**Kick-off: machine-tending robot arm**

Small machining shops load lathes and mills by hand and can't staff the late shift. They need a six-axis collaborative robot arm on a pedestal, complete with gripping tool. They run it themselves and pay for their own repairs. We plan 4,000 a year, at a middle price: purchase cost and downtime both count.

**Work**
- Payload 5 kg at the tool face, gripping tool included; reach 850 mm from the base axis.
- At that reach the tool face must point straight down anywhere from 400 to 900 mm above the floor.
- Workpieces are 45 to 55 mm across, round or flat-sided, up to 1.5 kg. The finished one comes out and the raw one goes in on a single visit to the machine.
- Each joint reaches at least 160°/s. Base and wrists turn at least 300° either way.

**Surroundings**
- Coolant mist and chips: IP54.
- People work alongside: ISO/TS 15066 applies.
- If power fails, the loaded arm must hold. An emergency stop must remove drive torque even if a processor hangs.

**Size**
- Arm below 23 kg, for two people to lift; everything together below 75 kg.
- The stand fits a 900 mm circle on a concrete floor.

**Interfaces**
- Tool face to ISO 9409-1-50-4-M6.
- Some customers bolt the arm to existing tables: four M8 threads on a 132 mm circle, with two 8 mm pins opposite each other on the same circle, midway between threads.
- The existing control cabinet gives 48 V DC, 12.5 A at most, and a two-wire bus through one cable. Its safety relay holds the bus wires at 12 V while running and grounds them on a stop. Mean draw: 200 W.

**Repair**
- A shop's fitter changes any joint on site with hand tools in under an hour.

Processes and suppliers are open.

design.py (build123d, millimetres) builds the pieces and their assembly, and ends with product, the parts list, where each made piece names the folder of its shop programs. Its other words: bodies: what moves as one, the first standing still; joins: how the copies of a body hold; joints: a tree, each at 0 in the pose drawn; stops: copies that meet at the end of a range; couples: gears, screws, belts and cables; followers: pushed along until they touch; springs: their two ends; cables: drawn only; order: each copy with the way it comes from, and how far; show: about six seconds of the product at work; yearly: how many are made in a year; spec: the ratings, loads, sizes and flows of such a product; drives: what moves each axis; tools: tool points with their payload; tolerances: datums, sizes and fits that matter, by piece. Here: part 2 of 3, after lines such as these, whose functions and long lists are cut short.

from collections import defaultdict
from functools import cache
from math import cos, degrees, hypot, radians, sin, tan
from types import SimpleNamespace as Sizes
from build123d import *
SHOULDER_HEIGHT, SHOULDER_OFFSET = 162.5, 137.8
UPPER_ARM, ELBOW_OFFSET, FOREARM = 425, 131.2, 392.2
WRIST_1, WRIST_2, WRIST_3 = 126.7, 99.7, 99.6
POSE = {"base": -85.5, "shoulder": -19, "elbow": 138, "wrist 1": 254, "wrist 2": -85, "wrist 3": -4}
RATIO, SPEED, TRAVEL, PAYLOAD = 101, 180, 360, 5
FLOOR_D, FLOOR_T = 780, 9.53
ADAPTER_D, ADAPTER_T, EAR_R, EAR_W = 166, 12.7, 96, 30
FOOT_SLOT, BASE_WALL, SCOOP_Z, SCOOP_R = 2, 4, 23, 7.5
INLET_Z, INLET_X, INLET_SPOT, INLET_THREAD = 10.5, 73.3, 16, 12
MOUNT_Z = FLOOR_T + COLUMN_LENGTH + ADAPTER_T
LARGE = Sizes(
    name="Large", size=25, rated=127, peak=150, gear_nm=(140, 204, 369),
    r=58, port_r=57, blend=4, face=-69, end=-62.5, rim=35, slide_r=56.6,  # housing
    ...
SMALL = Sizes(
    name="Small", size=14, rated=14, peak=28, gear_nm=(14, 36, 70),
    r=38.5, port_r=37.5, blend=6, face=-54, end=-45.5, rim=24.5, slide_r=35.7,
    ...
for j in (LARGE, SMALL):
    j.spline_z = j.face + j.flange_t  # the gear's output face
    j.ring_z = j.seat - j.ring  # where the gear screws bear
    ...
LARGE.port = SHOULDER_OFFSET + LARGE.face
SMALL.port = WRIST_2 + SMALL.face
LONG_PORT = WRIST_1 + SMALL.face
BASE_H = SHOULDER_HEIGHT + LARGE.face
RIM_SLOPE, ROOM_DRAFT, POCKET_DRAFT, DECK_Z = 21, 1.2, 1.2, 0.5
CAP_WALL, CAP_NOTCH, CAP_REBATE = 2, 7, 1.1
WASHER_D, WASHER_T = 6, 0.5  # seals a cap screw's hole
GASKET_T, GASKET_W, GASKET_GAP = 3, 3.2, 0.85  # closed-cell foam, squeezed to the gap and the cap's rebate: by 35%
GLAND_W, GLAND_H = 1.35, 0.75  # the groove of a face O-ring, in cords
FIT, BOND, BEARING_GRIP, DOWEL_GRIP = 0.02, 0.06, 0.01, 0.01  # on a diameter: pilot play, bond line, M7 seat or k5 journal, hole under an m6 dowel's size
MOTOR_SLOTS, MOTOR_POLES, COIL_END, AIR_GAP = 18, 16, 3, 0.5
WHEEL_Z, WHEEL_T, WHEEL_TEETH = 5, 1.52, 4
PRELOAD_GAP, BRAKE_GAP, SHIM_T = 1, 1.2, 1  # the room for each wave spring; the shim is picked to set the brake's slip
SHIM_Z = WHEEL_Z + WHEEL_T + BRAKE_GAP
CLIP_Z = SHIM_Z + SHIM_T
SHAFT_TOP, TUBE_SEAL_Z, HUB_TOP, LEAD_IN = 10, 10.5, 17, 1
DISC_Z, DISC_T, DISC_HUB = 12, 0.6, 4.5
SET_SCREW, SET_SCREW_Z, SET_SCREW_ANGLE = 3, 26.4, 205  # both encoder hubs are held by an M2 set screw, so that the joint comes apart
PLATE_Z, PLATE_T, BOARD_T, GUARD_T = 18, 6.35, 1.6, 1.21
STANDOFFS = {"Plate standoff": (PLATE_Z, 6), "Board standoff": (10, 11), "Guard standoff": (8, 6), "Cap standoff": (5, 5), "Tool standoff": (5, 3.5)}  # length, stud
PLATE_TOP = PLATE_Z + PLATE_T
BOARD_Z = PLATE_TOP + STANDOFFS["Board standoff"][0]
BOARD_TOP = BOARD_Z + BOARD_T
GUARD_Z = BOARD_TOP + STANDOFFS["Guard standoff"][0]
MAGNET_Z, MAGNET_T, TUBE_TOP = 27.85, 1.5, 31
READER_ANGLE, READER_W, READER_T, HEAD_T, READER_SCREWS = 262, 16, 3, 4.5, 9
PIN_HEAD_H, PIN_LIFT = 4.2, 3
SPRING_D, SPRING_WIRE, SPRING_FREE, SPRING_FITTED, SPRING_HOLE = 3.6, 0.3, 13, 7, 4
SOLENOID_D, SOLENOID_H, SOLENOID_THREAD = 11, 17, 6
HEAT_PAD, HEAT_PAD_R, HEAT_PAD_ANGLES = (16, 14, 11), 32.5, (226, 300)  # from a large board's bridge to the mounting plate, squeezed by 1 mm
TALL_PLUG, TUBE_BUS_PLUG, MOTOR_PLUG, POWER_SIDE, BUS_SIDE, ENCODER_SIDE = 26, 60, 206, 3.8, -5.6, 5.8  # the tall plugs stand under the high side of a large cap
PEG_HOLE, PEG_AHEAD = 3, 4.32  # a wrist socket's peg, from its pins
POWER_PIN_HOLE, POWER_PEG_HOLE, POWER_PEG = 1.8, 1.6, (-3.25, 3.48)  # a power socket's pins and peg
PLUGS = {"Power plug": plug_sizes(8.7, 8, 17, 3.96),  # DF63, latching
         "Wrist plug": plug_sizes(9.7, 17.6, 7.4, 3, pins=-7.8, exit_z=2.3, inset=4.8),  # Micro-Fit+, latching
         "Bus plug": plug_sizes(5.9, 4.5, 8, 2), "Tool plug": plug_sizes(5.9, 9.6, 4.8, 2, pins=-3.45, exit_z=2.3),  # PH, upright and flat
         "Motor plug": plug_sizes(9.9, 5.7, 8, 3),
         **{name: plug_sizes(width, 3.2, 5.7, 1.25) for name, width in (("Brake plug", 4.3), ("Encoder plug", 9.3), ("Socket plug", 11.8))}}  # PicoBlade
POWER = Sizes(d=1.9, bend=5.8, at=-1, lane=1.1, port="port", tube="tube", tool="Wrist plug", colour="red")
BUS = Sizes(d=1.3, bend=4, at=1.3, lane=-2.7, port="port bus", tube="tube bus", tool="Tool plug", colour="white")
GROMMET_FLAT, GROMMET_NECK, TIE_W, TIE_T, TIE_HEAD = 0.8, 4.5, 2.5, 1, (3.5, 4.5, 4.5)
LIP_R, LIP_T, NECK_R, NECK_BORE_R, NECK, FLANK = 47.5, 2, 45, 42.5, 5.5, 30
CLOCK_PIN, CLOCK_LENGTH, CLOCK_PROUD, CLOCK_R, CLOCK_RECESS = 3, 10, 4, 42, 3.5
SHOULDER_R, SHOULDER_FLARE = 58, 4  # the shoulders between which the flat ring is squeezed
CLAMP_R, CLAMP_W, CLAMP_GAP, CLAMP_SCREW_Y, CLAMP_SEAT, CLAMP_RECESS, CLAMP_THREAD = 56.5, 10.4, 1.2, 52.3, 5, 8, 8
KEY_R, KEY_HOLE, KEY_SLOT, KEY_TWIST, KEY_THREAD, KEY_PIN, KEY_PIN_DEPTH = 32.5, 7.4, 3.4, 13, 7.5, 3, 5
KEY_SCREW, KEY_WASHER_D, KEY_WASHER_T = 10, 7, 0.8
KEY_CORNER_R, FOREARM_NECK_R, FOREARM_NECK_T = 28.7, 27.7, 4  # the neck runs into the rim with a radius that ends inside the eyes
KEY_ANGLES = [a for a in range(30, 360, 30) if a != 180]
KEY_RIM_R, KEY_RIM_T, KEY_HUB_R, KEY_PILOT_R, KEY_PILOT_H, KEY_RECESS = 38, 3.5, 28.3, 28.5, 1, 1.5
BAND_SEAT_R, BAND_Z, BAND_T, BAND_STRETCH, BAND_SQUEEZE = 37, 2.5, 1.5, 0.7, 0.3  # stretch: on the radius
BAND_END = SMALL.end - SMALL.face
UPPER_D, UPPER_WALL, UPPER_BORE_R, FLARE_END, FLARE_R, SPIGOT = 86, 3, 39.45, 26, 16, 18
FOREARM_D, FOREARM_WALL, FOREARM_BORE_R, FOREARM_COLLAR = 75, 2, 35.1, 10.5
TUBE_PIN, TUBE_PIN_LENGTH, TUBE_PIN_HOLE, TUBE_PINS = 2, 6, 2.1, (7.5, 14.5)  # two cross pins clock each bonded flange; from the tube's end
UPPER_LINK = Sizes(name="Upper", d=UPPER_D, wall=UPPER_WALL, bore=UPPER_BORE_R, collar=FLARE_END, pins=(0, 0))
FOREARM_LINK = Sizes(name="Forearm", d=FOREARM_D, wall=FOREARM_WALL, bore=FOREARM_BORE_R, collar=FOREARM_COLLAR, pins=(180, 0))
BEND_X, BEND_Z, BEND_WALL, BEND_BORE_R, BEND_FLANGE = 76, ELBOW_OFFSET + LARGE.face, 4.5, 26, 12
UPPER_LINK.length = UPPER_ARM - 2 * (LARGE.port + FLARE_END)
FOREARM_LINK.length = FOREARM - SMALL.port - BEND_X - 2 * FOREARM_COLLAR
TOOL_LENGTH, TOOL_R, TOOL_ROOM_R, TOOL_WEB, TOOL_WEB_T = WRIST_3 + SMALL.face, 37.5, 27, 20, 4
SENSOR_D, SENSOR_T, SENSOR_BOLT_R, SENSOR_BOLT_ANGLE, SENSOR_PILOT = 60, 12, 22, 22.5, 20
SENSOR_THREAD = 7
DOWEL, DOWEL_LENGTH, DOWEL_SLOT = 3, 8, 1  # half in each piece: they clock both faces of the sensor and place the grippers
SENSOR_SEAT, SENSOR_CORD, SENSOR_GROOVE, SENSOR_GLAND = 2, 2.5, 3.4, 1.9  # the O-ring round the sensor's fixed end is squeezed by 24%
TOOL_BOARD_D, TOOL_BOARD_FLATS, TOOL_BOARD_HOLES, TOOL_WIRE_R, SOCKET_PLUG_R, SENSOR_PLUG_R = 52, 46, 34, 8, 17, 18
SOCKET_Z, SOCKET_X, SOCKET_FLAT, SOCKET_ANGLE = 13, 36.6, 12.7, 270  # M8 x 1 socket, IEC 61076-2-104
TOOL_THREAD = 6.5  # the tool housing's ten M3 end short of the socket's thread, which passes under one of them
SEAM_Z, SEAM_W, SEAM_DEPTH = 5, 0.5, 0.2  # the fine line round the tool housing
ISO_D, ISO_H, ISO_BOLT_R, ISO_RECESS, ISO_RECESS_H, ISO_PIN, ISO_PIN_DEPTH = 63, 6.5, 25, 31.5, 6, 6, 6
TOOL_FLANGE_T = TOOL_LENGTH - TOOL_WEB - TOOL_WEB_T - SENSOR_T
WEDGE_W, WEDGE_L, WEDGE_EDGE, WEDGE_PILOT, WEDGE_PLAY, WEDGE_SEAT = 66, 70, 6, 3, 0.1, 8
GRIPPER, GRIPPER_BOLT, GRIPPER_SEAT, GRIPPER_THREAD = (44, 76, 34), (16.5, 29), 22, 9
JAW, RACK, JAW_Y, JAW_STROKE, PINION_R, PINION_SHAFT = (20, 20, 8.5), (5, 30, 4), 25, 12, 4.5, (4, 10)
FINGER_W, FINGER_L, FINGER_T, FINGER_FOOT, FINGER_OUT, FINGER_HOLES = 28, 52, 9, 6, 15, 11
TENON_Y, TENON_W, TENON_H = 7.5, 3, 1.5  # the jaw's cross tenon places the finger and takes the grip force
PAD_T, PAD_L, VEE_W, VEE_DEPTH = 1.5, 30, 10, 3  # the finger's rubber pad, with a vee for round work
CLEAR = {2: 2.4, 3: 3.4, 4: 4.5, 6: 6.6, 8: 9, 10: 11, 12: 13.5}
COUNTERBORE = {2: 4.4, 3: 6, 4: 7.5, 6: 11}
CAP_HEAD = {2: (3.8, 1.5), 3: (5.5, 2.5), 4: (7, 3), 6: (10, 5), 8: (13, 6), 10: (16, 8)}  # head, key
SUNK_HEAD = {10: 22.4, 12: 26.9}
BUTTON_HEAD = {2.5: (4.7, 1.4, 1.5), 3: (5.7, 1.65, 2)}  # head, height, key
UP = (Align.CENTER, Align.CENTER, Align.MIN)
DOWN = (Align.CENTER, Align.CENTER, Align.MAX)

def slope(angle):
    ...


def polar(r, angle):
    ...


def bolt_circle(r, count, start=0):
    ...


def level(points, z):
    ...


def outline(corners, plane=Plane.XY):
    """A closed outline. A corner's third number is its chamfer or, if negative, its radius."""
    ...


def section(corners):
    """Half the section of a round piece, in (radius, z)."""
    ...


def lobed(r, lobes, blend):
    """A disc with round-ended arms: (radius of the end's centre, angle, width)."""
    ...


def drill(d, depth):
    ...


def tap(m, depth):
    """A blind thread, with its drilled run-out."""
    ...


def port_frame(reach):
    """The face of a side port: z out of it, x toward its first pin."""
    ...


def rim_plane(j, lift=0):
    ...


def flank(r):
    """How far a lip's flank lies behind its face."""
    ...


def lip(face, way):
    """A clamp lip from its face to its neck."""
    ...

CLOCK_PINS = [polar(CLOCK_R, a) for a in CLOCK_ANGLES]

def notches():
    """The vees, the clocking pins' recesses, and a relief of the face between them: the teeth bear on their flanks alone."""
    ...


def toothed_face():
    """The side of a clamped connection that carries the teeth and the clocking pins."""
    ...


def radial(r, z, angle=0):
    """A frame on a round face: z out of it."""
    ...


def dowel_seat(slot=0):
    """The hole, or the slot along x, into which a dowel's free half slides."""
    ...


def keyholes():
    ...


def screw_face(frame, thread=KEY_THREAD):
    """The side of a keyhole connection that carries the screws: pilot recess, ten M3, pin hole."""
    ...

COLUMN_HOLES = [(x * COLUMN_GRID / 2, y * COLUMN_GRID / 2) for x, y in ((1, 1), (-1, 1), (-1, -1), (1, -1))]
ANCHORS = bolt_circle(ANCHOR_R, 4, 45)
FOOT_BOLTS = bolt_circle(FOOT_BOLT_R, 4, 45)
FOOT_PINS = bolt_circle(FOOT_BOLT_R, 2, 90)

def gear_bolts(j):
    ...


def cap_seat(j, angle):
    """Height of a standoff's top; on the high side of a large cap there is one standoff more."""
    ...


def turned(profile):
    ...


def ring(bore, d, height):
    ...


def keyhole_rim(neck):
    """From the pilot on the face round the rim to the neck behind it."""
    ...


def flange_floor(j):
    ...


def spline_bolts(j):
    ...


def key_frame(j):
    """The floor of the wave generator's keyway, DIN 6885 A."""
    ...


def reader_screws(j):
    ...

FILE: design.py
def make_drive_board(j):
    with BuildPart() as part:
        with BuildSketch():
            add(lobed(j.post_r - 0.5, [(j.post_r, a, 7.6) for a in j.posts], 0.5))
            SlotOverall(*j.board_hole, mode=Mode.SUBTRACT)  # the board lifts off over the wires' plugs
            with Locations(polar(j.pin_r, j.pin_angle)):
                Circle(SOLENOID_D / 2 + 0.5, mode=Mode.SUBTRACT)
            with Locations([polar(j.post_r, a) for a in j.posts]):
                Circle(1.6, mode=Mode.SUBTRACT)
            for frame in (plug_frame(j, use) for use in (POWER.port, POWER.tube)):
                if j is SMALL:
                    holes = [(peg_hole(frame), PEG_HOLE)]
                else:
                    holes = [(frame * Pos(POWER_PEG), POWER_PEG_HOLE), *((frame * Pos(0, side * PLUGS["Power plug"].pitch / 2), POWER_PIN_HOLE) for side in (-1, 1))]
                for at, d in holes:
                    with Locations(at):
                        Circle(d / 2, mode=Mode.SUBTRACT)
        extrude(amount=BOARD_T)
    return part.part


def peg_hole(frame):
    return frame * Pos(PLUGS["Wrist plug"].pins + PEG_AHEAD, 0)


def plug_frame(j, use):
    piece, angle, side = plug_places(j)[use]
    return Rot(0, 0, angle) * Pos(j.plug_r - PLUGS[piece].inset, side)


def plug_places(j):
    """Each plug on a drive board, by what it feeds: its piece, the direction in which it stands and its step to the side."""
    power, tube, tube_bus = ("Power plug", (TALL_PLUG, 0), (TUBE_BUS_PLUG, 0)) if j is LARGE else ("Wrist plug", (j.tube_angle, POWER_SIDE), (j.tube_angle, BUS_SIDE))
    return {"port": (power, 0, POWER_SIDE), "tube": (power, *tube), "port bus": ("Bus plug", 0, BUS_SIDE), "tube bus": ("Bus plug", *tube_bus),
            "motor": ("Motor plug", MOTOR_PLUG, 0), "brake": ("Brake plug", j.brake_plug, 0),
            "motor encoder": ("Encoder plug", READER_ANGLE, ENCODER_SIDE), "output encoder": ("Encoder plug", READER_ANGLE, -ENCODER_SIDE)}


# ================================================================ Clamps, tubes and elbow
def half_clamp_profile():
    bore, root, half = NECK_R + 0.4, LIP_R + 0.4, CLAMP_W / 2
    return [(bore, -half), (CLAMP_R, -half), (CLAMP_R, half, 0.4), (bore, half), (bore, flank(bore)), (root, flank(root)), (root, -flank(root)), (bore, -flank(bore))]


def make_half_clamp():
    with BuildPart() as part:
        revolve(Rot(0, 0, 180) * section(half_clamp_profile()), Axis.Z)
        split(bisect_by=Plane.YZ.offset(CLAMP_GAP), keep=Keep.TOP)
        with BuildSketch(Plane.YZ.offset(CLAMP_SEAT)), Locations((CLAMP_SCREW_Y + 3, 0)):
            SlotCenterToCenter(6, CLAMP_RECESS)
        extrude(amount=CLAMP_R, mode=Mode.SUBTRACT)
        with Locations(Pos(0, CLAMP_SCREW_Y) * port_frame(CLAMP_SEAT)):
            drill(CLEAR[4], CLAMP_SEAT)
        with Locations(Pos(CLAMP_GAP, -CLAMP_SCREW_Y) * Rot(0, -90, 0)):
            tap(4, CLAMP_THREAD)
    return part.part


def cross_pins(link):
    """The pins' places on the tube's skin, as the flange sees them."""
    return [radial(link.d / 2, link.collar + z, link.pins[0]) for z in TUBE_PINS]


def tube_holes(link):
    return [radial(link.d / 2, at, angle) for z in TUBE_PINS for at, angle in zip((z, link.length - z), link.pins)]


def upper_tube_flange_profile():
    spigot, bore = (UPPER_D - 2 * UPPER_WALL - 2 * BOND) / 2, UPPER_D / 2 - 5.5
    return [(bore, 0, 0.5), *lip(0, 1), (NECK_R, NECK), (SHOULDER_R, NECK), (SHOULDER_R, NECK + 2.5, -3), (UPPER_D / 2, FLARE_END - 9.5, -FLARE_R),
            (UPPER_D / 2, FLARE_END), (spigot, FLARE_END), (spigot, FLARE_END + SPIGOT, 0.8), (bore, FLARE_END + SPIGOT, 0.5)]


def make_upper_tube_flange():
    with BuildPart() as part:
        revolve(section(upper_tube_flange_profile()), Axis.Z)
        toothed_face()
        with Locations(cross_pins(UPPER_LINK)):
            drill(TUBE_PIN - DOWEL_GRIP, TUBE_PIN_LENGTH)
    return part.part


def tube_profile(link):
    """A drawn tube, bored at both ends for the bonded flanges."""
    r, seat, depth, length = link.d / 2, link.d / 2 - link.wall, SPIGOT + 1, link.length
    return [(seat, 0, 0.3), (r, 0), (r, length), (seat, length, 0.3), (seat, length - depth), (link.bore, length - depth - 1), (link.bore, depth + 1), (seat, depth)]


def make_tube(link):
    with BuildPart() as part:
        revolve(section(tube_profile(link)), Axis.Z)
        with Locations(tube_holes(link)):
            drill(TUBE_PIN_HOLE, link.wall + 1)
    return part.part


def forearm_flange_profile():
    spigot, end, bore = (FOREARM_D - 2 * FOREARM_WALL - 2 * BOND) / 2, FOREARM_COLLAR + SPIGOT, FOREARM_NECK_R - FOREARM_NECK_T
    return [(bore, -KEY_PILOT_H, 0.5), *keyhole_rim(FOREARM_NECK_R), (FOREARM_NECK_R, BAND_END - 1, FOREARM_NECK_R - KEY_CORNER_R),
            (BAND_SEAT_R, BAND_END - 1), (BAND_SEAT_R, BAND_END), (FOREARM_D / 2, BAND_END), (FOREARM_D / 2, FOREARM_COLLAR), (spigot, FOREARM_COLLAR), (spigot, end, 0.6),
            (FOREARM_D / 2 - 4, end), (FOREARM_D / 2 - 4, FOREARM_COLLAR + 2.5, -2), (bore, FOREARM_COLLAR + 2.5)]


def make_forearm_flange():
    with BuildPart() as part:
        revolve(section(forearm_flange_profile()), Axis.Z)
        extrude(keyholes(), KEY_RIM_T, mode=Mode.SUBTRACT)
        with Locations(cross_pins(FOREARM_LINK)):
            drill(TUBE_PIN - DOWEL_GRIP, TUBE_PIN_LENGTH)
    return part.part


def bend_body(wall):
    """The elbow's quarter turn, narrowing from the large joint to the forearm."""
    height, rings = BEND_Z - NECK, []
    for k in range(9):
        along, round_ = polar(1, 90 * k / 8)
        across = Vector(SHOULDER_R * along, 0, SMALL.port_r * round_)
        plane, r = Plane((BEND_X * (1 - along), 0, height * (1 - round_)), x_dir=across, z_dir=Vector(0, 1, 0).cross(across)), across.length - wall
        rings.append(plane * Face(Wire([Edge.make_three_point_arc(polar(r, a), polar(r, a + 45), polar(r, a + 90)) for a in range(0, 360, 90)])))
    with BuildPart() as part:
        loft(rings)
    return part.part


def bend_room():
    """The cored hollow between the two end flanges"""
    with BuildPart() as part:
        add(bend_body(BEND_WALL))
        split(bisect_by=Plane.XY.offset(BEND_Z - NECK - BEND_WALL), keep=Keep.BOTTOM)
        split(bisect_by=Plane.YZ.offset(BEND_X - BEND_FLANGE), keep=Keep.BOTTOM)
    return part.part


def make_elbow_bend():
    with BuildPart() as part:
        add(bend_body(0))
        revolve(section([(0, BEND_Z), *lip(BEND_Z, -1), (NECK_R, BEND_Z - NECK), (0, BEND_Z - NECK)]), Axis.Z)
        add(bend_room(), mode=Mode.SUBTRACT)
        with Locations((0, 0, BEND_Z)):
            drill(2 * NECK_BORE_R, NECK + BEND_WALL + 1)
            add(notches(), mode=Mode.SUBTRACT)
        with Locations(port_frame(BEND_X)):
            drill(2 * BEND_BORE_R, BEND_FLANGE + 1)
        screw_face(port_frame(BEND_X))
    return part.part


# ================================================================ Tool
SEAL_Z, SEAL_R = -TOOL_WEB - TOOL_WEB_T - SENSOR_SEAT - SENSOR_GROOVE / 2, SENSOR_D / 2 + SENSOR_GLAND
SENSOR_BOLTS, SENSOR_DOWEL = bolt_circle(SENSOR_BOLT_R, 4, SENSOR_BOLT_ANGLE), (-SENSOR_BOLT_R, 0)  # in the sensor's fixed half
FLANGE_BOLTS, FLANGE_DOWEL = bolt_circle(SENSOR_BOLT_R, 4, SENSOR_BOLT_ANGLE + 45), (SENSOR_BOLT_R, 0)  # in its measuring half
DOWEL_DEPTH = DOWEL_LENGTH / 2 + 0.5
ISO_BOLTS = bolt_circle(ISO_BOLT_R, 4, 45)
ISO_PIN_AT = polar(ISO_BOLT_R, SOCKET_ANGLE)
TOOL_BOARD_TOP = STANDOFFS["Tool standoff"][0] + BOARD_T - TOOL_WEB
TOOL_POSTS = bolt_circle(TOOL_BOARD_HOLES / 2, 2, -45)
TOOL_PLUGS = {**{pair.tool: Rot(0, 0, turn) * Pos(-abs(pair.at) - pair.bend - PLUGS[pair.tool].depth / 2, 0) for pair, turn in ((POWER, 180), (BUS, 0))},  # both face the axis
              "Socket plug": Rot(0, 0, SOCKET_ANGLE) * Pos(SOCKET_PLUG_R, 0), "Encoder plug": Rot(0, 0, SOCKET_ANGLE - 180) * Pos(SENSOR_PLUG_R, 0)}


def tool_housing_profile():
    end, web, skirt = ISO_H - TOOL_LENGTH, -TOOL_WEB - TOOL_WEB_T, ISO_D / 2 + 0.4
    mouth, land = SEAL_Z - SENSOR_GROOVE / 2 - SENSOR_SEAT, SENSOR_D / 2 + 0.3  # only its seat touches the sensor
    return [(KEY_PILOT_R, 0), (TOOL_R, 0, 0.3), (TOOL_R, end, 2.5), (skirt, end, 0.3), (skirt, mouth), (land, mouth, 0.4), (land, SEAL_Z), (SENSOR_D / 2, SEAL_Z),
            (SENSOR_D / 2, web), (TOOL_WIRE_R, web), (TOOL_WIRE_R, -TOOL_WEB), (TOOL_ROOM_R, -TOOL_WEB), (TOOL_ROOM_R, -KEY_RECESS), (KEY_PILOT_R, -KEY_RECESS)]


def socket_frame():
    return Rot(0, 0, SOCKET_ANGLE) * Pos(0, 0, -SOCKET_Z) * port_frame(SOCKET_X)


def make_tool_housing():
    with BuildPart() as part:
        revolve(section(tool_housing_profile()), Axis.Z)
        with Locations((0, 0, SEAL_Z)):
            Cylinder(SEAL_R, SENSOR_GROOVE, mode=Mode.SUBTRACT)
        screw_face(Location(), TOOL_THREAD)
        with Locations(level(SENSOR_BOLTS, -TOOL_WEB)):
            drill(CLEAR[4], TOOL_WEB_T)
        with Locations(level(TOOL_POSTS, -TOOL_WEB)):
            drill(3, TOOL_WEB_T)
        with Locations((*SENSOR_DOWEL, -TOOL_WEB)):
            drill(DOWEL - DOWEL_GRIP, TOOL_WEB_T)
        add(Pos(0, 0, -SEAM_Z) * ring(2 * (TOOL_R - SEAM_DEPTH), 2 * TOOL_R + 1, SEAM_W), mode=Mode.SUBTRACT)
        with Locations(socket_frame()):
            Box(SOCKET_FLAT, TOOL_R, 2, align=UP, mode=Mode.SUBTRACT)
            drill(8, SOCKET_X - TOOL_ROOM_R + 1)
    return part.part


def tool_flange_profile():
    return [(0, ISO_RECESS_H), (ISO_RECESS / 2, ISO_RECESS_H), (ISO_RECESS / 2, 0, 0.5), (ISO_D / 2, 0, 0.8), (ISO_D / 2, TOOL_FLANGE_T, 0.3),
            (SENSOR_PILOT / 2, TOOL_FLANGE_T, 0.3), (SENSOR_PILOT / 2, TOOL_FLANGE_T - 1.5), (0, TOOL_FLANGE_T - 1.5)]


def make_tool_flange():
    with BuildPart() as part:
        revolve(section(tool_flange_profile()), Axis.Z)
        for points, d, depth in ((ISO_BOLTS, 6, TOOL_FLANGE_T), ([ISO_PIN_AT], ISO_PIN, TOOL_FLANGE_T), (FLANGE_BOLTS, CLEAR[4], TOOL_FLANGE_T), (FLANGE_BOLTS, COUNTERBORE[4], LARGE.head_z)):
            with Locations(level(points, depth)):
                drill(d, depth)
        with Locations((*FLANGE_DOWEL, TOOL_FLANGE_T)):
            drill(DOWEL - DOWEL_GRIP, DOWEL_DEPTH)
    return part.part


def make_tool_board():
    with BuildPart() as part:
        Cylinder(TOOL_BOARD_D / 2, BOARD_T, align=UP)
        Box(TOOL_BOARD_D + 1, TOOL_BOARD_FLATS, BOARD_T, align=UP, mode=Mode.INTERSECT)  # the leads of sensor and socket pass the flats
        with Locations(TOOL_POSTS):
            Hole(1.6)
        with Locations(peg_hole(TOOL_PLUGS[POWER.tool])):
            Hole(PEG_HOLE / 2)
    return part.part


def wedge_corners(bottom=0):
    return [(-WEDGE_W / 2, bottom), (WEDGE_W / 2, bottom), (WEDGE_W / 2, WEDGE_EDGE), (0, WEDGE_EDGE + WEDGE_W / 2, -1), (-WEDGE_W / 2, WEDGE_EDGE)]


GRIPPER_FRAMES = [Rot(0, 0, turn) * Pos(WEDGE_W / 4, 0, WEDGE_EDGE + WEDGE_W / 4) * Rot(0, 45, 0) for turn in (0, 180)]
GRIPPER_BOLTS = [GRIPPER_BOLT, (-GRIPPER_BOLT[0], -GRIPPER_BOLT[1])]
GRIPPER_DOWELS = [(0, GRIPPER_BOLT[1]), (0, -GRIPPER_BOLT[1])]


def make_gripper_wedge():
    pilot = (ISO_RECESS - WEDGE_PLAY) / 2
    with BuildPart() as part:
        extrude(section(wedge_corners()), WEDGE_L / 2, both=True)
        revolve(section([(0, 0), (0, -WEDGE_PILOT), (pilot, -WEDGE_PILOT, 0.4), (pilot, 0)]), Axis.Z)  # ISO 9409-1 pilot
        with Locations(level(ISO_BOLTS, WEDGE_SEAT)):
            Cylinder(COUNTERBORE[6] / 2, WEDGE_W / 2, align=UP, mode=Mode.SUBTRACT)
            drill(CLEAR[6], WEDGE_SEAT)
        with Locations(Rot(180, 0, 0)), Locations(ISO_PIN_AT):
            drill(ISO_PIN - DOWEL_GRIP, ISO_PIN_DEPTH + 1)
        with Locations(GRIPPER_FRAMES), Locations(GRIPPER_BOLTS):
            tap(4, GRIPPER_THREAD)
        with Locations(GRIPPER_FRAMES), Locations(GRIPPER_DOWELS):
            drill(DOWEL - DOWEL_GRIP, DOWEL_DEPTH)
    return part.part


def pad_face(depth):
    """The gripping face from the finger's tip down, in (y, z); with a depth, so far behind it."""
    y, middle = FINGER_OUT - FINGER_T + depth, FINGER_L - PAD_L / 2
    return [(y, FINGER_L), (y, middle + VEE_W / 2), (y + VEE_DEPTH, middle), (y, middle - VEE_W / 2), (y, FINGER_L - PAD_L)]


def finger_corners():
    inner, near, far = FINGER_OUT - FINGER_T, TENON_Y - TENON_W / 2 - 0.05, TENON_Y + TENON_W / 2 + 0.05
    groove = [(near, 0), (near, TENON_H + 0.2), (far, TENON_H + 0.2), (far, 0)]
    return [(-7, 0), *groove, (FINGER_OUT, 0, -2), (FINGER_OUT, FINGER_L - 14, -20), (FINGER_OUT - 4, FINGER_L, -2), *pad_face(PAD_T),
            (inner, FINGER_L - PAD_L), (inner, FINGER_FOOT, -1.5), (-7, FINGER_FOOT, -1)]


def make_finger_pad():
    with BuildPart() as part:
        extrude(outline(pad_face(0) + pad_face(PAD_T)[::-1], Plane.YZ), FINGER_W / 2, both=True)
    return part.part


def make_finger():
    with BuildPart() as part:
        extrude(outline(finger_corners(), Plane.YZ), FINGER_W / 2, both=True)
        with Locations((0, 0, FINGER_FOOT)), GridLocations(FINGER_HOLES, 0, 2, 1):
            drill(CLEAR[4], FINGER_FOOT)
    return part.part


# ================================================================ Bought parts: teeth and rolling elements are left out
def raceway(j, gap):
    """The vee in which the crossed rollers run."""
    r, z, size = j.spline_r + 0.5 + gap, (j.ring_z + j.seat - j.brim) / 2 + 1, j.m - 1.2
    return [(r, z - size), (r + size, z), (r, z + size)]


def gland(j, bore, face, way):
    """The groove of an O-ring in a face of the gear."""
    inner, outer = ((bore + j.cord + side * GLAND_W * j.cord) / 2 for side in (-1, 1))
    return section([(inner, face), (outer, face), (outer, face + way * GLAND_H * j.cord), (inner, face + way * GLAND_H * j.cord)])


def make_flexspline(j):
    back, brim_r, d = j.seat - j.brim, j.spline_r + 3.5, j.gear_r - FIT / 2
    with BuildPart() as part:
        revolve(section([(j.pitch_r - 0.6, j.spline_z + 0.8), (j.pitch_r, j.spline_z + 0.8), (j.pitch_r, back), (d, back), (d, j.seat, 0.5), (brim_r, j.seat),
                         (brim_r, back + 0.6), (j.pitch_r - 0.6, back + 0.6)]), Axis.Z)
        revolve(gland(j, j.brim_ring, j.seat, -1), Axis.Z, mode=Mode.SUBTRACT)
        with Locations(level(gear_bolts(j), j.seat)):
            drill(CLEAR[j.m], j.brim)
    return part.part


def make_gear_outer_ring(j):
    bore, d = j.spline_r + 0.55, j.gear_r - FIT / 2
    with BuildPart() as part:
        revolve(section([(j.spline_r + 3, j.ring_z), (d, j.ring_z, 0.3), (d, j.seat - j.brim), (bore, j.seat - j.brim), *raceway(j, 0.05)[::-1],
                         (bore, j.ring_z + 3), (j.spline_r + 3, j.ring_z + 3)]), Axis.Z)
        with Locations(level(gear_bolts(j), j.seat)):
            drill(CLEAR[j.m], j.ring)
    return part.part


def spline_thread(j):
    """From and to, of the tapped holes in the gear's inner ring."""
    return j.spline_z + j.spline_t, j.face + j.head_z + j.screw + 2


def make_gear_inner_ring(j):
    (front, deep), back = spline_thread(j), j.seat - j.brim - 0.8
    with BuildPart() as part:
        revolve(section([(j.pitch_r + 1, front), (j.spline_r, front), (j.spline_r, j.ring_z + 3.3), (j.spline_r + 0.5, j.ring_z + 3.3), *raceway(j, 0),
                         (j.spline_r + 0.5, back), (j.pitch_r + 1, back)]), Axis.Z)
        with Locations(level(spline_bolts(j), deep)):
            drill(j.m, deep - front)
    return part.part


def make_circular_spline(j):
    d, back = j.spline_r - FIT / 2, j.spline_z + j.spline_t
    with BuildPart() as part:
        revolve(section([(j.pitch_r + 0.1, j.spline_z), (d, j.spline_z, 0.5), (d, back), (j.pitch_r + 0.1, back)]), Axis.Z)
        revolve(gland(j, j.spline_ring, j.spline_z, 1), Axis.Z, mode=Mode.SUBTRACT)
        with Locations(level(spline_bolts(j), back)):
            drill(CLEAR[j.m], j.spline_t)
    return part.part


def make_wave_generator(j):
    r, front, back = j.pitch_r - 0.7, j.spline_z + 1, j.spline_z + j.spline_t
    balls = [(r - 1, 0), (r - 1, 1), (0.8 * r, 1), (0.8 * r, 0)]  # the thin bearing's ball track
    width, _, depth = j.key
    with BuildPart() as part:
        revolve(section([(j.cam_seat / 2, front), *[(x, front + z) for x, z in balls[::-1]], (r, front), (r, back), *[(x, back - z) for x, z in balls], (j.cam_seat / 2, back, 0.3)]), Axis.Z)
        with Locations((0, 0, front)):
            Box(j.cam_seat / 2 + width - depth + 0.2, width + FIT, back - front, align=(Align.MIN, Align.CENTER, Align.MIN), mode=Mode.SUBTRACT)
    return part.part


def make_shaft_seal(bore, d, width):
    """Its open side faces the grease; its lip is drawn into the shaft, and its rubber case into the seat."""
    r, case = bore / 2, d / 2 + 0.05
    return turned([(r + 0.4, width), (case, width, 0.3), (case, 0, 0.2), (case - 0.8, 0), (case - 0.8, width - 1), (r + 0.9, width - 1), (r + 0.6, 0.3), (r + 0.1, 0.3), (r - 0.2, 1)])


def make_gear_seal(j):
    """A radial seal, its lip drawn into the ring on which it runs."""
    r = j.spline_r
    return turned([(r + 0.3, 0), (r + 3, 0), (r + 3, 3), (r + 2.2, 3), (r + 2.2, 1), (r + 1, 1), (r + 0.7, 2.8), (r + 0.1, 2.8), (r - 0.4, 2)])


def make_stator(j):
    """A laminated core with a coil round each tooth."""
    r, bore = (j.stator_d - BOND) / 2, j.stator_bore / 2
    half = [(x, x * slope(180 / MOTOR_SLOTS) - 0.3, -1.5) for x in (bore + 1, r - 2.3)]
    with BuildPart() as part:
        revolve(section([(bore, -j.stack), (r, -j.stack, 0.3), (r, 0), (bore, 0)]), Axis.Z)
        with BuildSketch(Plane.XY.offset(-j.stack - COIL_END)), PolarLocations(0, MOTOR_SLOTS, MOTOR_PLUG):
            add(outline(half + [(x, -y, size) for x, y, size in reversed(half)]))
        extrude(amount=j.stack + 2 * COIL_END)
    return part.part


def make_motor_rotor(j):
    """Magnets on a steel sleeve."""
    r = j.stator_bore / 2 - AIR_GAP
    with BuildPart() as part:
        with BuildSketch():
            Circle(r)
            Circle(j.rotor_bore / 2, mode=Mode.SUBTRACT)
            with PolarLocations(r, MOTOR_POLES):
                Rectangle(3.6, 0.8, mode=Mode.SUBTRACT)
        extrude(amount=j.stack)
    return part.part


def make_bearing_ring(bearing, inner):
    """The balls stand as a ridge on the inner ring, in the outer ring's track."""
    _, bore, d, width = bearing
    r, ball = (bore + 0.32 * (d - bore)) / 2 + (0 if inner else 0.1), (d - bore) / 7
    track = [(r, 0), (r, width / 2 - ball), (r + ball, width / 2), (r, width / 2 + ball), (r, width)]
    seat = (bore if inner else d) / 2
    return turned([(seat, 0, 0.3), *track, (seat, width, 0.3)])


def make_wave_spring(waves, gap, bore, d, strip, free):
    """At its free height, drawn into the two faces that it presses."""
    middle, swing = (gap - strip) / 2, (free - strip) / 2
    rims = [Edge.make_spline([(*polar(r, a), middle + swing * cos(radians(waves * a))) for a in range(0, 360, 15)], periodic=True) for r in (bore / 2, d / 2)]
    with BuildPart() as part:
        extrude(Face.make_surface_from_curves(*rims), strip, dir=(0, 0, 1))
    return part.part


def make_bearing_wave_spring(j):
    return make_wave_spring(j.waves, PRELOAD_GAP, j.bearing[2] - 5, *j.bearing_spring)


def make_brake_wave_spring(j):
    return make_wave_spring(j.waves, BRAKE_GAP, j.wheel_seat + 0.4, *j.brake_spring)


def make_shim(j):
    return ring(j.wheel_seat + 0.1, j.shim_d, SHIM_T)


def make_snap_ring(j):
    r, (back, lug) = j.clip[0] / 2, j.clip_rim
    eyes = [polar(r + lug / 2, side * degrees((lug / 2 + 0.5) / (r + lug / 2))) for side in (1, -1)]
    with BuildPart() as part:
        with BuildSketch():
            with Locations((-back / 4, 0)):
                Circle(r + 0.75 * back)
            with Locations(eyes):
                Circle(lug / 2 + 0.2)
                Circle(1, mode=Mode.SUBTRACT)
            Circle(r, mode=Mode.SUBTRACT)
            Rectangle(j.wheel_seat, 2, align=(Align.MIN, Align.CENTER), mode=Mode.SUBTRACT)
        extrude(amount=j.clip[1])
    return part.part


def make_encoder_disc(j):
    """The code disc, sold on its hub."""
    bore = j.wheel_seat / 2 - 1
    with BuildPart() as part:
        revolve(section([(bore, 0, 0.3), (j.disc_d / 2, 0), (j.disc_d / 2, DISC_T), (j.hub_r, DISC_T), (j.hub_r, DISC_HUB), (bore, DISC_HUB)]), Axis.Z)
        with Locations(radial(j.hub_r, (DISC_T + DISC_HUB) / 2, 90)):
            drill(2, SET_SCREW + 1)
    return part.part


def make_encoder_ring(j):
    return ring(j.magnet_bore, j.magnet_d, MAGNET_T)


def make_reader(j, inner, height, hole):
    outer = j.reader[1]
    with BuildPart() as part:
        with BuildSketch(), Locations(polar((inner + outer) / 2, READER_ANGLE)):
            RectangleRounded(outer - inner, READER_W, 1, rotation=READER_ANGLE)
        extrude(amount=height)
        with Locations(level(reader_screws(j), height)):
            drill(hole, height)
    return part.part


def make_motor_reader(j):
    return make_reader(j, j.hub_r + 1, HEAD_T, 2)


def make_output_reader(j):
    """Its screws bear on its board, between the parts."""
    with BuildPart() as part:
        add(make_reader(j, j.reader[0], READER_T, CLEAR[2]))
        with Locations(level(reader_screws(j), READER_T)):
            drill(COUNTERBORE[2], READER_T - BOARD_T)
    return part.part


def make_solenoid():
    return turned([(1.1, -5), (SOLENOID_THREAD / 2, -5), (SOLENOID_THREAD / 2, 0), (SOLENOID_D / 2, 0), (SOLENOID_D / 2, SOLENOID_H, 0.5), (1.1, SOLENOID_H),
                   (1.1, 12 + PIN_LIFT), (2.6, 12 + PIN_LIFT), (2.6, 4), (1.1, 4)])


def make_plunger():
    tip = PIN_HEAD_H - PLATE_TOP
    return turned([(0, tip), (1, tip), (1, 4), (2.58, 4), (2.58, 12), (1, 12), (1, SOLENOID_H + 1), (0, SOLENOID_H + 1)])


def standoff_thread(length):
    return min(length - 1, 7)


def make_standoff(length, stud):
    with BuildPart() as part:
        with BuildSketch():
            RegularPolygon(2.5, 6, major_radius=False, rotation=30)
        extrude(amount=length)
        Cylinder(1.5, stud, align=DOWN)
        with Locations((0, 0, length)):
            drill(3, standoff_thread(length))
    return part.part


def make_plug(name):
    """The soldered socket and the wires' plug, which pulls out of it, as one piece"""
    p = PLUGS[name]
    with BuildPart() as part:
        if p.exit_z:
            with Locations((-0.2 * p.depth, 0)):
                Box(0.6 * p.depth, p.width, 2 * p.exit_z, align=UP)  # socket
            Box(p.depth, 2 * p.pitch + 0.9, 2 * p.exit_z, align=UP)  # plug
            with Locations((0.15 * p.depth, 0)):
                Box(0.6 * p.depth, p.width / 3, p.height, align=UP)  # latch
        else:
            Box(p.depth, p.width, 0.7 * p.height, align=UP)  # socket
            Box(p.depth, p.width - 1, p.height, align=UP)  # plug
            with Locations((p.depth / 2, 0, p.height)):
                Box(1, p.width / 3, 0.3 * p.height, align=DOWN, mode=Mode.SUBTRACT)  # key
    return part.part


def make_heat_pad():
    with BuildPart() as part:
        Box(*HEAT_PAD, align=UP)
    return part.part


def make_cable_tie(j):
    """Pulled tight, so that it is drawn into the grommet's neck, and cut off."""
    r = j.grommet_neck - j.grip_squeeze
    with BuildPart() as part:
        Cylinder(r + TIE_T, TIE_W)
        Hole(r)
        with Locations((-r - TIE_T / 2, 0)):
            Box(*TIE_HEAD, align=(Align.MAX, Align.CENTER, Align.CENTER))
    return part.part


def make_wire_bush(j):
    """It lines the output tube's rear mouth; its rib is drawn into the bore that it grips."""
    r, collar = j.tube_bore / 2, j.tube_bearing[1] / 2 - 0.1
    return turned([(r - 0.5, -1, -0.7), (collar, -1), (collar, 0), (r, 0), (r, 2), (r + 0.1, 2), (r, 3), (r, 4, 0.2), (r - 0.5, 4)])


def shank(m, length):
    return [(0, -length), (m / 2, -length, 0.12 * m), (m / 2, 0)]


def keyed_screw(profile, key, depth):
    top = profile[-1][1]
    with BuildPart() as part:
        revolve(section(profile), Axis.Z)
        with BuildSketch(Plane.XY.offset(top)):
            RegularPolygon(key / 2, 6, major_radius=False)
        extrude(amount=-depth, mode=Mode.SUBTRACT)
    return part.part


def make_cap_screw(m, length):
    head, key = CAP_HEAD[m]
    return keyed_screw([*shank(m, length), (head / 2, 0), (head / 2, m, 0.1 * m), (0, m)], key, 0.55 * m)


def make_button_screw(m, length):
    head, height, key = BUTTON_HEAD[m]
    return keyed_screw([*shank(m, length), (head / 2, 0), (head / 2, height, 0.3 - height), (0, height)], key, key / 2)


def make_sunk_screw(length):
    head = SUNK_HEAD[10] / 2
    return keyed_screw([*shank(10, length)[:2], (5, 5 - head), (head, 0), (0, 0)], 6, 4.4)


def make_sealing_washer():
    return ring(3, WASHER_D, WASHER_T)


def make_grease_screw():
    return keyed_screw([*shank(3, 4), (0, 0)], 1.5, 2)


def make_set_screw():
    return keyed_screw([*shank(2, SET_SCREW), (0, 0)], 0.9, 1.2)


def make_connection_screw():
    with BuildPart() as part:
        revolve(section([*shank(3, KEY_SCREW - KEY_WASHER_T), (KEY_WASHER_D / 2, 0), (KEY_WASHER_D / 2, KEY_WASHER_T), (0, KEY_WASHER_T)]), Axis.Z)
        with BuildSketch(Plane.XY.offset(KEY_WASHER_T)):
            RegularPolygon(2.75, 6, major_radius=False)
        extrude(amount=2)
    return part.part

def make_dowel(d, length):
    return turned([(0, 0), (d / 2, 0, d / 10), (d / 2, length, d / 10), (0, length)])


def make_socket(thread, length, head, height):
    return turned([(0, -length), (thread / 2, -length), (thread / 2, 0), (head / 2, 0), (head / 2, height, 0.6), (head / 2 - 1.5, height), (head / 2 - 1.5, height - 1), (0, height - 1)])


def make_tool_socket():
    head, height = 10, 7
    with BuildPart() as part:
        add(make_socket(8, 8, head, height))
        with Locations((0, 0, height / 2)), PolarLocations(head / 2, 24):
            Box(0.35, 0.35, height / 2, rotation=(0, 0, 45), mode=Mode.SUBTRACT)  # the knurled band, straight
    return part.part


def make_force_sensor():
    r, pilot = (SENSOR_D - FIT) / 2, (SENSOR_PILOT - FIT) / 2
    with BuildPart() as part:
        revolve(section([(0, -1), (pilot, -1, 0.4), (pilot, 0), (r, 0, 0.5), (r, SENSOR_T, 0.5), (0, SENSOR_T)]), Axis.Z)
        with Locations(level(SENSOR_BOLTS, SENSOR_T) + level(FLANGE_BOLTS, SENSOR_THREAD)):
            drill(4, SENSOR_THREAD)
        for at, z in ((SENSOR_DOWEL, SENSOR_T - DOWEL_DEPTH), (FLANGE_DOWEL, 0)):
            extrude(Pos(*at, z) * dowel_seat(DOWEL_SLOT), DOWEL_DEPTH, mode=Mode.SUBTRACT)
    return part.part


def make_o_ring(bore, cord):
    with BuildPart() as part:
        Torus((bore + cord) / 2, cord / 2)
    return part.part


def jaw_section(play):
    half, height = JAW[0] / 2 + play, JAW[2]
    side = [(half + 1.5, -height - play), (half + 1.5, 3 - height + play), (half, 3 - height + play), (half, 0)]
    return section(side + [(-x, z) for x, z in reversed(side)])


def make_gripper_body():
    with BuildPart() as part:
        Box(*GRIPPER, align=UP)
        chamfer(part.edges().filter_by(Axis.Z), 2)
        extrude(Pos(0, 0, GRIPPER[2] + 0.5) * jaw_section(0.04), JAW_Y + JAW[1] / 2, both=True, mode=Mode.SUBTRACT)
        Box(JAW[0] + 6, 2 * (JAW_Y - JAW[1] / 2 - JAW_STROKE), GRIPPER[2], align=UP)  # the pinion's cover between the jaws
        with Locations((0, 0, GRIPPER[2] + 0.5 - JAW[2])):
            Box(2 * (PINION_R + RACK[0]) + 0.6, 2 * JAW_Y + JAW[1], RACK[2] + 0.1, align=DOWN, mode=Mode.SUBTRACT)
            drill(PINION_SHAFT[0] + 0.04, RACK[2] + PINION_SHAFT[1] + 0.1)
        with Locations(level(GRIPPER_BOLTS, GRIPPER[2])):
            drill(COUNTERBORE[4], GRIPPER[2] - GRIPPER_SEAT)
            drill(CLEAR[4], GRIPPER[2])
        for at, slot in zip(GRIPPER_DOWELS, (0, DOWEL_SLOT)):
            extrude(Pos(*at) * Rot(0, 0, 90) * dowel_seat(slot), DOWEL_DEPTH, mode=Mode.SUBTRACT)
    return part.part


def make_gripper_pinion():
    r, end = PINION_SHAFT[0] / 2, -RACK[2] - PINION_SHAFT[1]
    return turned([(0, end), (r, end), (r, -RACK[2]), (PINION_R, -RACK[2]), (PINION_R, -0.1), (0, -0.1)])


def make_gripper_jaw():
    with BuildPart() as part:
        extrude(jaw_section(0), JAW[1] / 2, both=True)
        with Locations((PINION_R + 0.1, 0, -JAW[2])):
            Box(*RACK, align=(Align.MIN, Align.MAX, Align.MAX))
        with Locations((0, TENON_Y)):
            Box(JAW[0], TENON_W, TENON_H, align=UP)
        with GridLocations(FINGER_HOLES, 0, 2, 1):
            drill(4, JAW[2] - 1)
    return part.part


# ================================================================ Where the axes lie
ACROSS = Rot(0, -90, 0)
BASE_AT = Pos(0, 0, MOUNT_Z + SHOULDER_HEIGHT) * Rot(0, 0, POSE["base"])
SHOULDER_AT = BASE_AT * port_frame(SHOULDER_OFFSET) * Rot(0, 0, 180 + POSE["shoulder"])
ELBOW_AT = SHOULDER_AT * Pos(UPPER_ARM, 0, 0) * Rot(0, 0, 180)
BEND_AT = ELBOW_AT * Pos(0, 0, -ELBOW_OFFSET) * Rot(0, 0, 180 + POSE["elbow"])
WRIST_1_AT = BEND_AT * Pos(FOREARM, 0, 0) * Rot(0, 180, 0)
WRIST_2_AT = WRIST_1_AT * Rot(0, 0, POSE["wrist 1"]) * Pos(0, 0, -WRIST_1) * ACROSS
WRIST_3_AT = WRIST_2_AT * Rot(0, 0, POSE["wrist 2"]) * Pos(0, 0, -WRIST_2) * ACROSS
TOOL_AT = WRIST_3_AT * Rot(0, 0, POSE["wrist 3"]) * Pos(0, 0, SMALL.face)
TOOL_FACE = TOOL_AT * Pos(0, 0, -TOOL_LENGTH)
FLIP = Rot(180, 0, 0)

# at: the housing; out: the output flange's face; case, output: the links that carry them
MODULES = [Sizes(name=name, j=j, at=at, out=out, case=case, output=output, housing=piece, port=at * port_frame(reach), reach=reach) for name, j, at, out, case, output, piece, reach in (
    ("base", LARGE, BASE_AT, Pos(0, 0, MOUNT_Z + BASE_H), "turret", "pedestal", "Large housing", LARGE.port),
    ("shoulder", LARGE, SHOULDER_AT, BASE_AT * port_frame(LARGE.port), "upper arm", "turret", "Large housing", LARGE.port),
    ("elbow", LARGE, ELBOW_AT, BEND_AT * Pos(0, 0, BEND_Z), "upper arm", "forearm", "Large housing", LARGE.port),
    ("wrist 1", SMALL, WRIST_1_AT, WRIST_2_AT * port_frame(LONG_PORT), "forearm", "inner wrist", "Wrist 1 housing", SMALL.port),
    ("wrist 2", SMALL, WRIST_2_AT, WRIST_3_AT * port_frame(SMALL.port), "inner wrist", "outer wrist", "Long port housing", LONG_PORT),
    ("wrist 3", SMALL, WRIST_3_AT, TOOL_AT, "outer wrist", "tool", "Small housing", SMALL.port))]

# ================================================================ Copies, joins, joints and the order of assembly
places, bodies = defaultdict(list), defaultdict(list)
joins, joints, couples, followers, drives, stops, springs, cables = [], [], [], [], [], [], [], []


def point(frame, x=0, y=0, z=0):
    return [round(v, 4) for v in (frame * Pos(x, y, z)).position]


def way(frame, x=0, y=0, z=1):
    return [round(v, 7) for v in ((frame * Pos(x, y, z)).position - frame.position).normalized()]


def lift(frame, z):
    return frame * Pos(0, 0, z)


def put(piece, place, body):
    """Sets a copy of a piece on a body, and gives the copy's name."""
    places[piece].append(place)
    bodies[body].append(f"{piece}-{len(places[piece])}")
    return bodies[body][-1]


def step(copies, frame=None, side=1, travel=80, **more):
    """A step of assembly along a frame's z, from above (1) or from below (-1)."""
    coming = {"from": way(frame, z=side), "travel": travel} if frame else {}
    return {"put": [copies] if isinstance(copies, str) else copies, **coming, **more}


def group(name, *steps):
    return {"group": name, "steps": list(steps)}


def pressed_pin(piece, place, body, carrier):
    pin = put(piece, place, body)
    joins.append([pin, carrier, "press"])
    return pin


def clocking_pins(face, body, flange):
    return step([pressed_pin("Clocking pin", face * Pos(*at, -CLOCK_PROUD), body, flange) for at in CLOCK_PINS], face, -1, 20)


def dowel(face, at, carrier):
    return pressed_pin("Dowel", face * Pos(*at, -DOWEL_LENGTH / 2), "tool", carrier)


def grommet_frame(m):
    """Its x points to the plugs of the tube's wires."""
    return m.at * Rot(0, 0, m.j.tube_angle)


def clamp_frame(m):
    """Its x points to the window of the next housing."""
    return m.out * Rot(0, 0, 180)


def build_module(m):
    """A joint module without its cap: the steps that build it."""
    j, at, out = m.j, m.at, lift(m.out, -m.j.face)
    rotor, brake, catch, star = (f"{m.name} {part}" for part in ("rotor", "brake", "brake pin", "brake wheel"))

    def own(piece, place, body):
        return put(f"{j.name} {piece}", place, body)

    def bearing(kind, z, shaft_body, seat_body):
        return [own(f"{kind} bearing inner ring", lift(at, z), shaft_body), own(f"{kind} bearing outer ring", lift(at, z), seat_body)]

    def standoffs(piece, z, angles=j.posts):
        return [put(piece, at * Rot(0, 0, a) * Pos(j.post_r, 0, z), m.case) for a in angles]

    # Housing, motor and gear
    shell = m.shell = put(m.housing, at, m.case)
    stator, shaft, hub = own("motor stator", at, m.case), own("motor shaft", at, rotor), own("rotor hub", at, rotor)
    magnets = own("motor rotor", lift(at, -j.stack), rotor)
    cam, spline = own("wave generator", at, rotor), own("circular spline", out, m.output)
    gear = [own("flexspline", at, m.case), own("crossed roller outer ring", at, m.case), own("gear seal", lift(at, j.ring_z), m.case),
            own("crossed roller inner ring", out, m.output), spline, cam,
            own("brim O-ring", lift(at, j.seat - GLAND_H * j.cord / 2), m.case), own("spline O-ring", lift(out, j.spline_z + GLAND_H * j.cord / 2), m.output)]
    key = own("shaft key", at * key_frame(j), rotor)
    shaft_seal, tube_seal = own("shaft seal", lift(at, j.seal_z), m.case), own("tube seal", lift(at, TUBE_SEAL_Z), rotor)
    gear_screws = [own("gear screw", at * Pos(x, y, j.ring_z) * FLIP, m.case) for x, y in gear_bolts(j)]
    slide_ring = own("slide ring", lift(at, j.end), m.case)

    # Output
    flange = m.flange = own("output flange", m.out, m.output)
    tube, preload = own("output tube", out, m.output), own("bearing wave spring", lift(m.out, flange_floor(j)), m.output)
    bush, wire_clamp = own("wire bush", lift(out, TUBE_TOP) * FLIP, m.output), own("wire clamp", clamp_frame(m), m.output)
    grease = put("Grease screw", m.out * Pos(j.grease_r, 0, 1.5 - KEY_PILOT_H * (j is SMALL)) * FLIP, m.output)
    flange_screws = [own("gear screw", m.out * Pos(x, y, j.head_z) * FLIP, m.output) for x, y in spline_bolts(j)]
    inner_bearing, lock_ring = bearing("shaft", j.bearing_z, rotor, m.case), own("lock ring", at, m.case)
    front_bearing = bearing("shaft", j.spline_z - j.bearing[3], rotor, m.output)  # its outer ring slides in the flange, on the wave spring

    # Brake: drawn released, the solenoid holding the pin's head under the star wheel
    pin_at, spring_z = at * Pos(*polar(j.pin_r, j.pin_angle)), -j.pin_stem - SPRING_FITTED
    wheel = own("brake wheel", lift(at, WHEEL_Z) * Rot(0, 0, j.pin_angle + 45), star)
    wave = own("brake wave spring", lift(at, WHEEL_Z + WHEEL_T), rotor)
    shim, clip = own("brake shim", lift(at, SHIM_Z), rotor), own("snap ring", lift(at, CLIP_Z), rotor)
    spring, pin = put("Brake spring", lift(pin_at, spring_z), m.case), own("brake pin", pin_at, catch)
    solenoid, plunger = put("Brake solenoid", lift(pin_at, PLATE_TOP), m.case), put("Solenoid plunger", lift(pin_at, PLATE_TOP), brake)

    # Encoders and board
    plate = own("mounting plate", lift(at, PLATE_Z), m.case)
    rear_bearing = bearing("tube", PLATE_TOP - j.tube_bearing[3], m.output, m.case)
    disc, head = own("motor encoder disc", lift(at, DISC_Z), rotor), own("motor encoder head", lift(at, PLATE_Z - HEAD_T), m.case)
    disc_screw = put("Set screw", at * radial(j.hub_r - FIT, DISC_Z + (DISC_T + DISC_HUB) / 2, 90), rotor)
    encoder_hub, magnet = own("encoder hub", at * Rot(0, 0, SET_SCREW_ANGLE - 90), m.output), own("output encoder ring", lift(out, MAGNET_Z), m.output)
    hub_screw_at = at * radial((j.tube_bearing[1] - BEARING_GRIP) / 2 + SET_SCREW, SET_SCREW_Z, SET_SCREW_ANGLE)
    hub_screw = put("Set screw", hub_screw_at, m.output)
    reader = own("output encoder reader", lift(at, PLATE_TOP), m.case)
    reader_bolts = [put("Encoder screw", at * Pos(x, y, PLATE_TOP + BOARD_T), m.case) for x, y in reader_screws(j)]
    board = own("drive board", lift(at, BOARD_Z), m.case)
    plugs = [put(piece, lift(at, BOARD_TOP) * plug_frame(j, use), m.case) for use, (piece, *_) in plug_places(j).items()]
    pads = [put("Heat pad", at * Rot(0, 0, a) * Pos(HEAT_PAD_R, 0, PLATE_TOP), m.case) for a in HEAT_PAD_ANGLES if j is LARGE]
    guard, grommet = own("slotted plate", lift(at, GUARD_Z), m.case), own("grommet", lift(grommet_frame(m), GUARD_Z), m.case)
    tie = own("cable tie", lift(grommet_frame(m), GUARD_Z - TIE_HEAD[2] / 2), m.case)
    raised = [a for a in j.posts if cap_seat(j, a) > cap_seat(j, 180)]
    cap_standoffs = [s for a in j.posts for s in standoffs("Cap standoff", cap_seat(j, a) - STANDOFFS["Cap standoff"][0], [a])]

    # The slide ring is only a push fit: the rubber ring and the next flange keep it in
    joins.extend([[stator, shell, "glue"], [cam, shaft, "press"], [key, shaft, "press"], [hub, shaft, "press"], [magnets, hub, "glue"], [clip, hub, "snap"],
                  [inner_bearing[0], shaft, "press"], [inner_bearing[1], shell, "press"], [front_bearing[0], shaft, "press"], [rear_bearing[1], plate, "press"],
                  [shaft_seal, shell, "press"], [tube_seal, hub, "press"], [tube, flange, "press"], [bush, tube, "press"], [slide_ring, shell, "press"],
                  [wire_clamp, tube, "press"], [tie, grommet, "clamp"], [magnet, encoder_hub, "glue"], *[[p, board, "solder"] for p in plugs], *[[pad, plate, "glue"] for pad in pads]])
    turns_case = m.name in ("base", "shoulder")
    # Each module turns 360 degrees either way; past about 160 the elbow folds the arm into itself, which the program must avoid
    limit = [-TRAVEL - POSE[m.name], TRAVEL - POSE[m.name]]
    axis = {"at": point(m.out), "axis": way(at)}
    joints.extend([{"name": m.name, "type": "hinge", "on": m.output if turns_case else m.case, "moves": m.case if turns_case else m.output, **axis, "range": limit},
                   {"name": rotor, "type": "hinge", "on": m.case, "moves": rotor, "at": point(at, z=j.bearing_z), "axis": way(at)},
                   {"name": star, "type": "hinge", "on": rotor, "moves": star, "at": point(at, z=WHEEL_Z + WHEEL_T / 2), "axis": way(at), "holds_by": [wave, wheel]},
                   *[{"name": body, "type": "slide", "on": m.case, "moves": body, "at": point(pin_at, z=z), "axis": way(at), "range": [0, PIN_LIFT]}
                     for body, z in ((brake, PLATE_TOP + SOLENOID_H / 2), (catch, -j.pin_stem / 2))]])
    followers.append({"joint": catch, "between": [pin, plunger], "toward": 1})
    couples.append({"follows": rotor, "drive": m.name, "ratio": -RATIO if turns_case else RATIO, "between": [cam, spline], "unit": True})
    drives.append({"joint": m.name, "by": [stator, magnets], "rated": j.rated, "peak": j.peak, "speed": SPEED, "brake": True})
    drives.append({"joint": brake, "by": [solenoid, plunger], "rated": 4, "peak": 8, "speed": 200})
    stops.extend([{"joint": brake, "at": 0, "between": [plunger, solenoid]}, {"joint": brake, "at": PIN_LIFT, "between": [plunger, solenoid]}])
    springs.append({"copy": spring, "from": [m.case, point(pin_at, z=spring_z)], "to": [catch, point(pin_at, z=-j.pin_stem)]})

    return [step(shell), step(stator, at), step(shaft_seal, at),
            group(f"{m.name} shaft", step(shaft), step(inner_bearing, at), step(key, at * key_frame(j), 1, 20)),  # the bearing is pressed on by its inner ring
            step(f"@{m.name} shaft", at, -1),  # and into the housing by its outer ring; the shaft passes clear of the seal's lip
            step(lock_ring, at, -1), step(spring, at), step(pin, at),
            group(f"{m.name} rotor set", step(hub), step(tube_seal, at), step(magnets, at, -1), step(wheel, at), step(wave, at), step(shim, at), step(clip, at),
                  step(disc, at), step(disc_screw, at * radial(0, 0, 90), 1, 30)),
            step(f"@{m.name} rotor set", at),  # pressed on while the shaft's nose can stand on the anvil
            step(gear, at, -1), step(gear_screws, at, -1), step(front_bearing, at, -1),  # pressed on by their inner rings, the rotor hub on the anvil
            step(slide_ring, at, -1),
            group(f"{m.name} output", step(flange), step(tube, at), step(preload, at, 1, 110), step(grease, at, -1),
                  *([clocking_pins(m.out, m.output, flange)] if j is LARGE else [])),
            step(f"@{m.name} output", at, -1, 110), step(flange_screws, at, -1), step(standoffs("Plate standoff", 0), at),
            group(f"{m.name} plate", step(plate), step(rear_bearing, at), step([solenoid, plunger], at), step(head, at, -1), step(reader, at), step(reader_bolts, at)),
            step(f"@{m.name} plate", at),
            group(f"{m.name} encoder", step(encoder_hub), step(magnet, at, -1)), step(f"@{m.name} encoder", at), step(hub_screw, hub_screw_at, 1, 60),
            step(bush, at), step(wire_clamp, at, -1),
            step(standoffs("Board standoff", PLATE_TOP) + pads, at),
            group(f"{m.name} board", step(board), step(plugs, at)), step(f"@{m.name} board", at), step(standoffs("Guard standoff", BOARD_TOP), at),
            group(f"{m.name} guard", step(guard), step(grommet, at), step(tie, in_place="tied")), step(f"@{m.name} guard", at),
            *([step(standoffs("Guard standoff", GUARD_Z + GUARD_T, raised), at)] if raised else []), step(cap_standoffs, at)]


def close_module(m):
    j = m.j
    gasket = put(f"{j.name} cap gasket", m.at * rim_plane(j).location * Pos((GASKET_GAP + CAP_REBATE / 2) * slope(RIM_SLOPE), 0), m.case)
    cover = put(f"{j.name} cap", m.at, m.case)
    seats = [m.at * Pos(*polar(j.post_r, a), cap_seat(j, a) + CAP_WALL) for a in j.posts]
    washers, screws = [put("Sealing washer", seat, m.case) for seat in seats], [put("Cap screw", lift(seat, WASHER_T), m.case) for seat in seats]
    return [group(f"{m.name} cap", step(cover), step(gasket, m.at, -1, 50)), step(f"@{m.name} cap", m.at, 1, 50), step(washers, m.at, 1, 20), step(screws, m.at, 1, 20)]


def clamp(frame, body, first, second):
    """Two half clamps draw the toothed lips together; a rubber ring is pulled over them."""
    sides = [frame * Rot(0, 0, turn) for turn in (90, 270)]
    halves = [put("Half clamp", side, body) for side in sides]
    screw_at = [side * Pos(0, CLAMP_SCREW_Y) * port_frame(CLAMP_SEAT) for side in sides]
    band = put("Large flat ring", frame, body)  # "opened": a closed ring, stretched and parked on the housing before the lips meet
    joins.extend([half, flange, "clamp"] for half in halves for flange in (first, second))
    return [*[step(half, at, 1, 60) for half, at in zip(halves, screw_at)], *[step(put("Short screw", at, body), at, 1, 40) for at in screw_at], step(band, in_place="opened")]


def preset(frame, body, carrier):
    """The pin and the ten screws of a keyhole connection. The screws stand out further until the twist, and a spanner tightens them from the side"""
    pin = pressed_pin("Stop pin", frame * Pos(KEY_R, 0, -KEY_PIN_DEPTH), body, carrier)
    return [step(pin, frame, 1, 20), step([put("Connection screw", frame * Rot(0, 0, a) * Pos(KEY_R, 0, KEY_RIM_T), body) for a in KEY_ANGLES], frame, 1, 20)]


def twist_on(name, frame, body, flange, side=-1):
    """The heads pass through the keyholes and are twisted to the stop; a rubber ring is pulled over them."""
    band = put("Small flat ring", frame, body)  # "opened": a closed ring, stretched and parked on the housing before the faces meet
    joins.append([band, flange, "press"])  # it holds by its own stretch
    return [step(f"@{name}", frame, side, 30, turn={"at": point(frame), "axis": way(frame), "angle": -side * KEY_TWIST}), step(band, in_place="opened")]


def bonded_tube(link, body, ends):
    """The cross pins go in while the glue is wet."""
    tube = put(f"{link.name} tube", lift(ends[0], link.collar), body)
    flanges, steps = [put(f"{link.name} tube flange", end, body) for end in ends], [step(tube)]
    for flange, end in zip(flanges, ends):
        joins.append([flange, tube, "glue"])
        pins = [pressed_pin("Tube pin", lift(end * at, -TUBE_PIN_LENGTH - 0.3), body, flange) for at in cross_pins(link)]
        steps += [step(flange, end, -1), step(pins, end * cross_pins(link)[0], 1, 20), *([clocking_pins(end, body, flange)] if link is UPPER_LINK else [])]
    return group(f"{link.name} tube", *steps), flanges


def build_pedestal():
    floor, top, body = Pos(0, 0, FLOOR_T), Pos(0, 0, MOUNT_Z), "pedestal"
    plate, column = put("Floor plate", Location(), body), put("Column", floor, body)
    adapter, base = put("Adapter", lift(top, -ADAPTER_T), body), put("Base", top, body)
    pins = [put("Base pin", top * Pos(x, y, -12), body) for x, y in FOOT_PINS]
    covers = [put("Anchor cover", floor * Pos(x, y), body) for x, y in ANCHORS]
    joins.extend([[pin, adapter, "press"] for pin in pins] + [[cover, plate, "glue"] for cover in covers])
    return [step(plate), step(column, floor), step([put("Floor screw", Pos(x, y, 0.1) * FLIP, body) for x, y in COLUMN_HOLES], floor, -1),
            step(adapter, top), step([put("Column screw", top * Pos(x, y), body) for x, y in COLUMN_HOLES], top), step(pins, top), step(base, top),
            step([put("Base screw", top * Pos(x, y, SCOOP_Z), body) for x, y in FOOT_BOLTS], top, 1, 120),
            step(put("Base socket", lift(top, INLET_Z) * port_frame(INLET_X), body), port_frame(0)), step(covers, floor, 1, 20)]
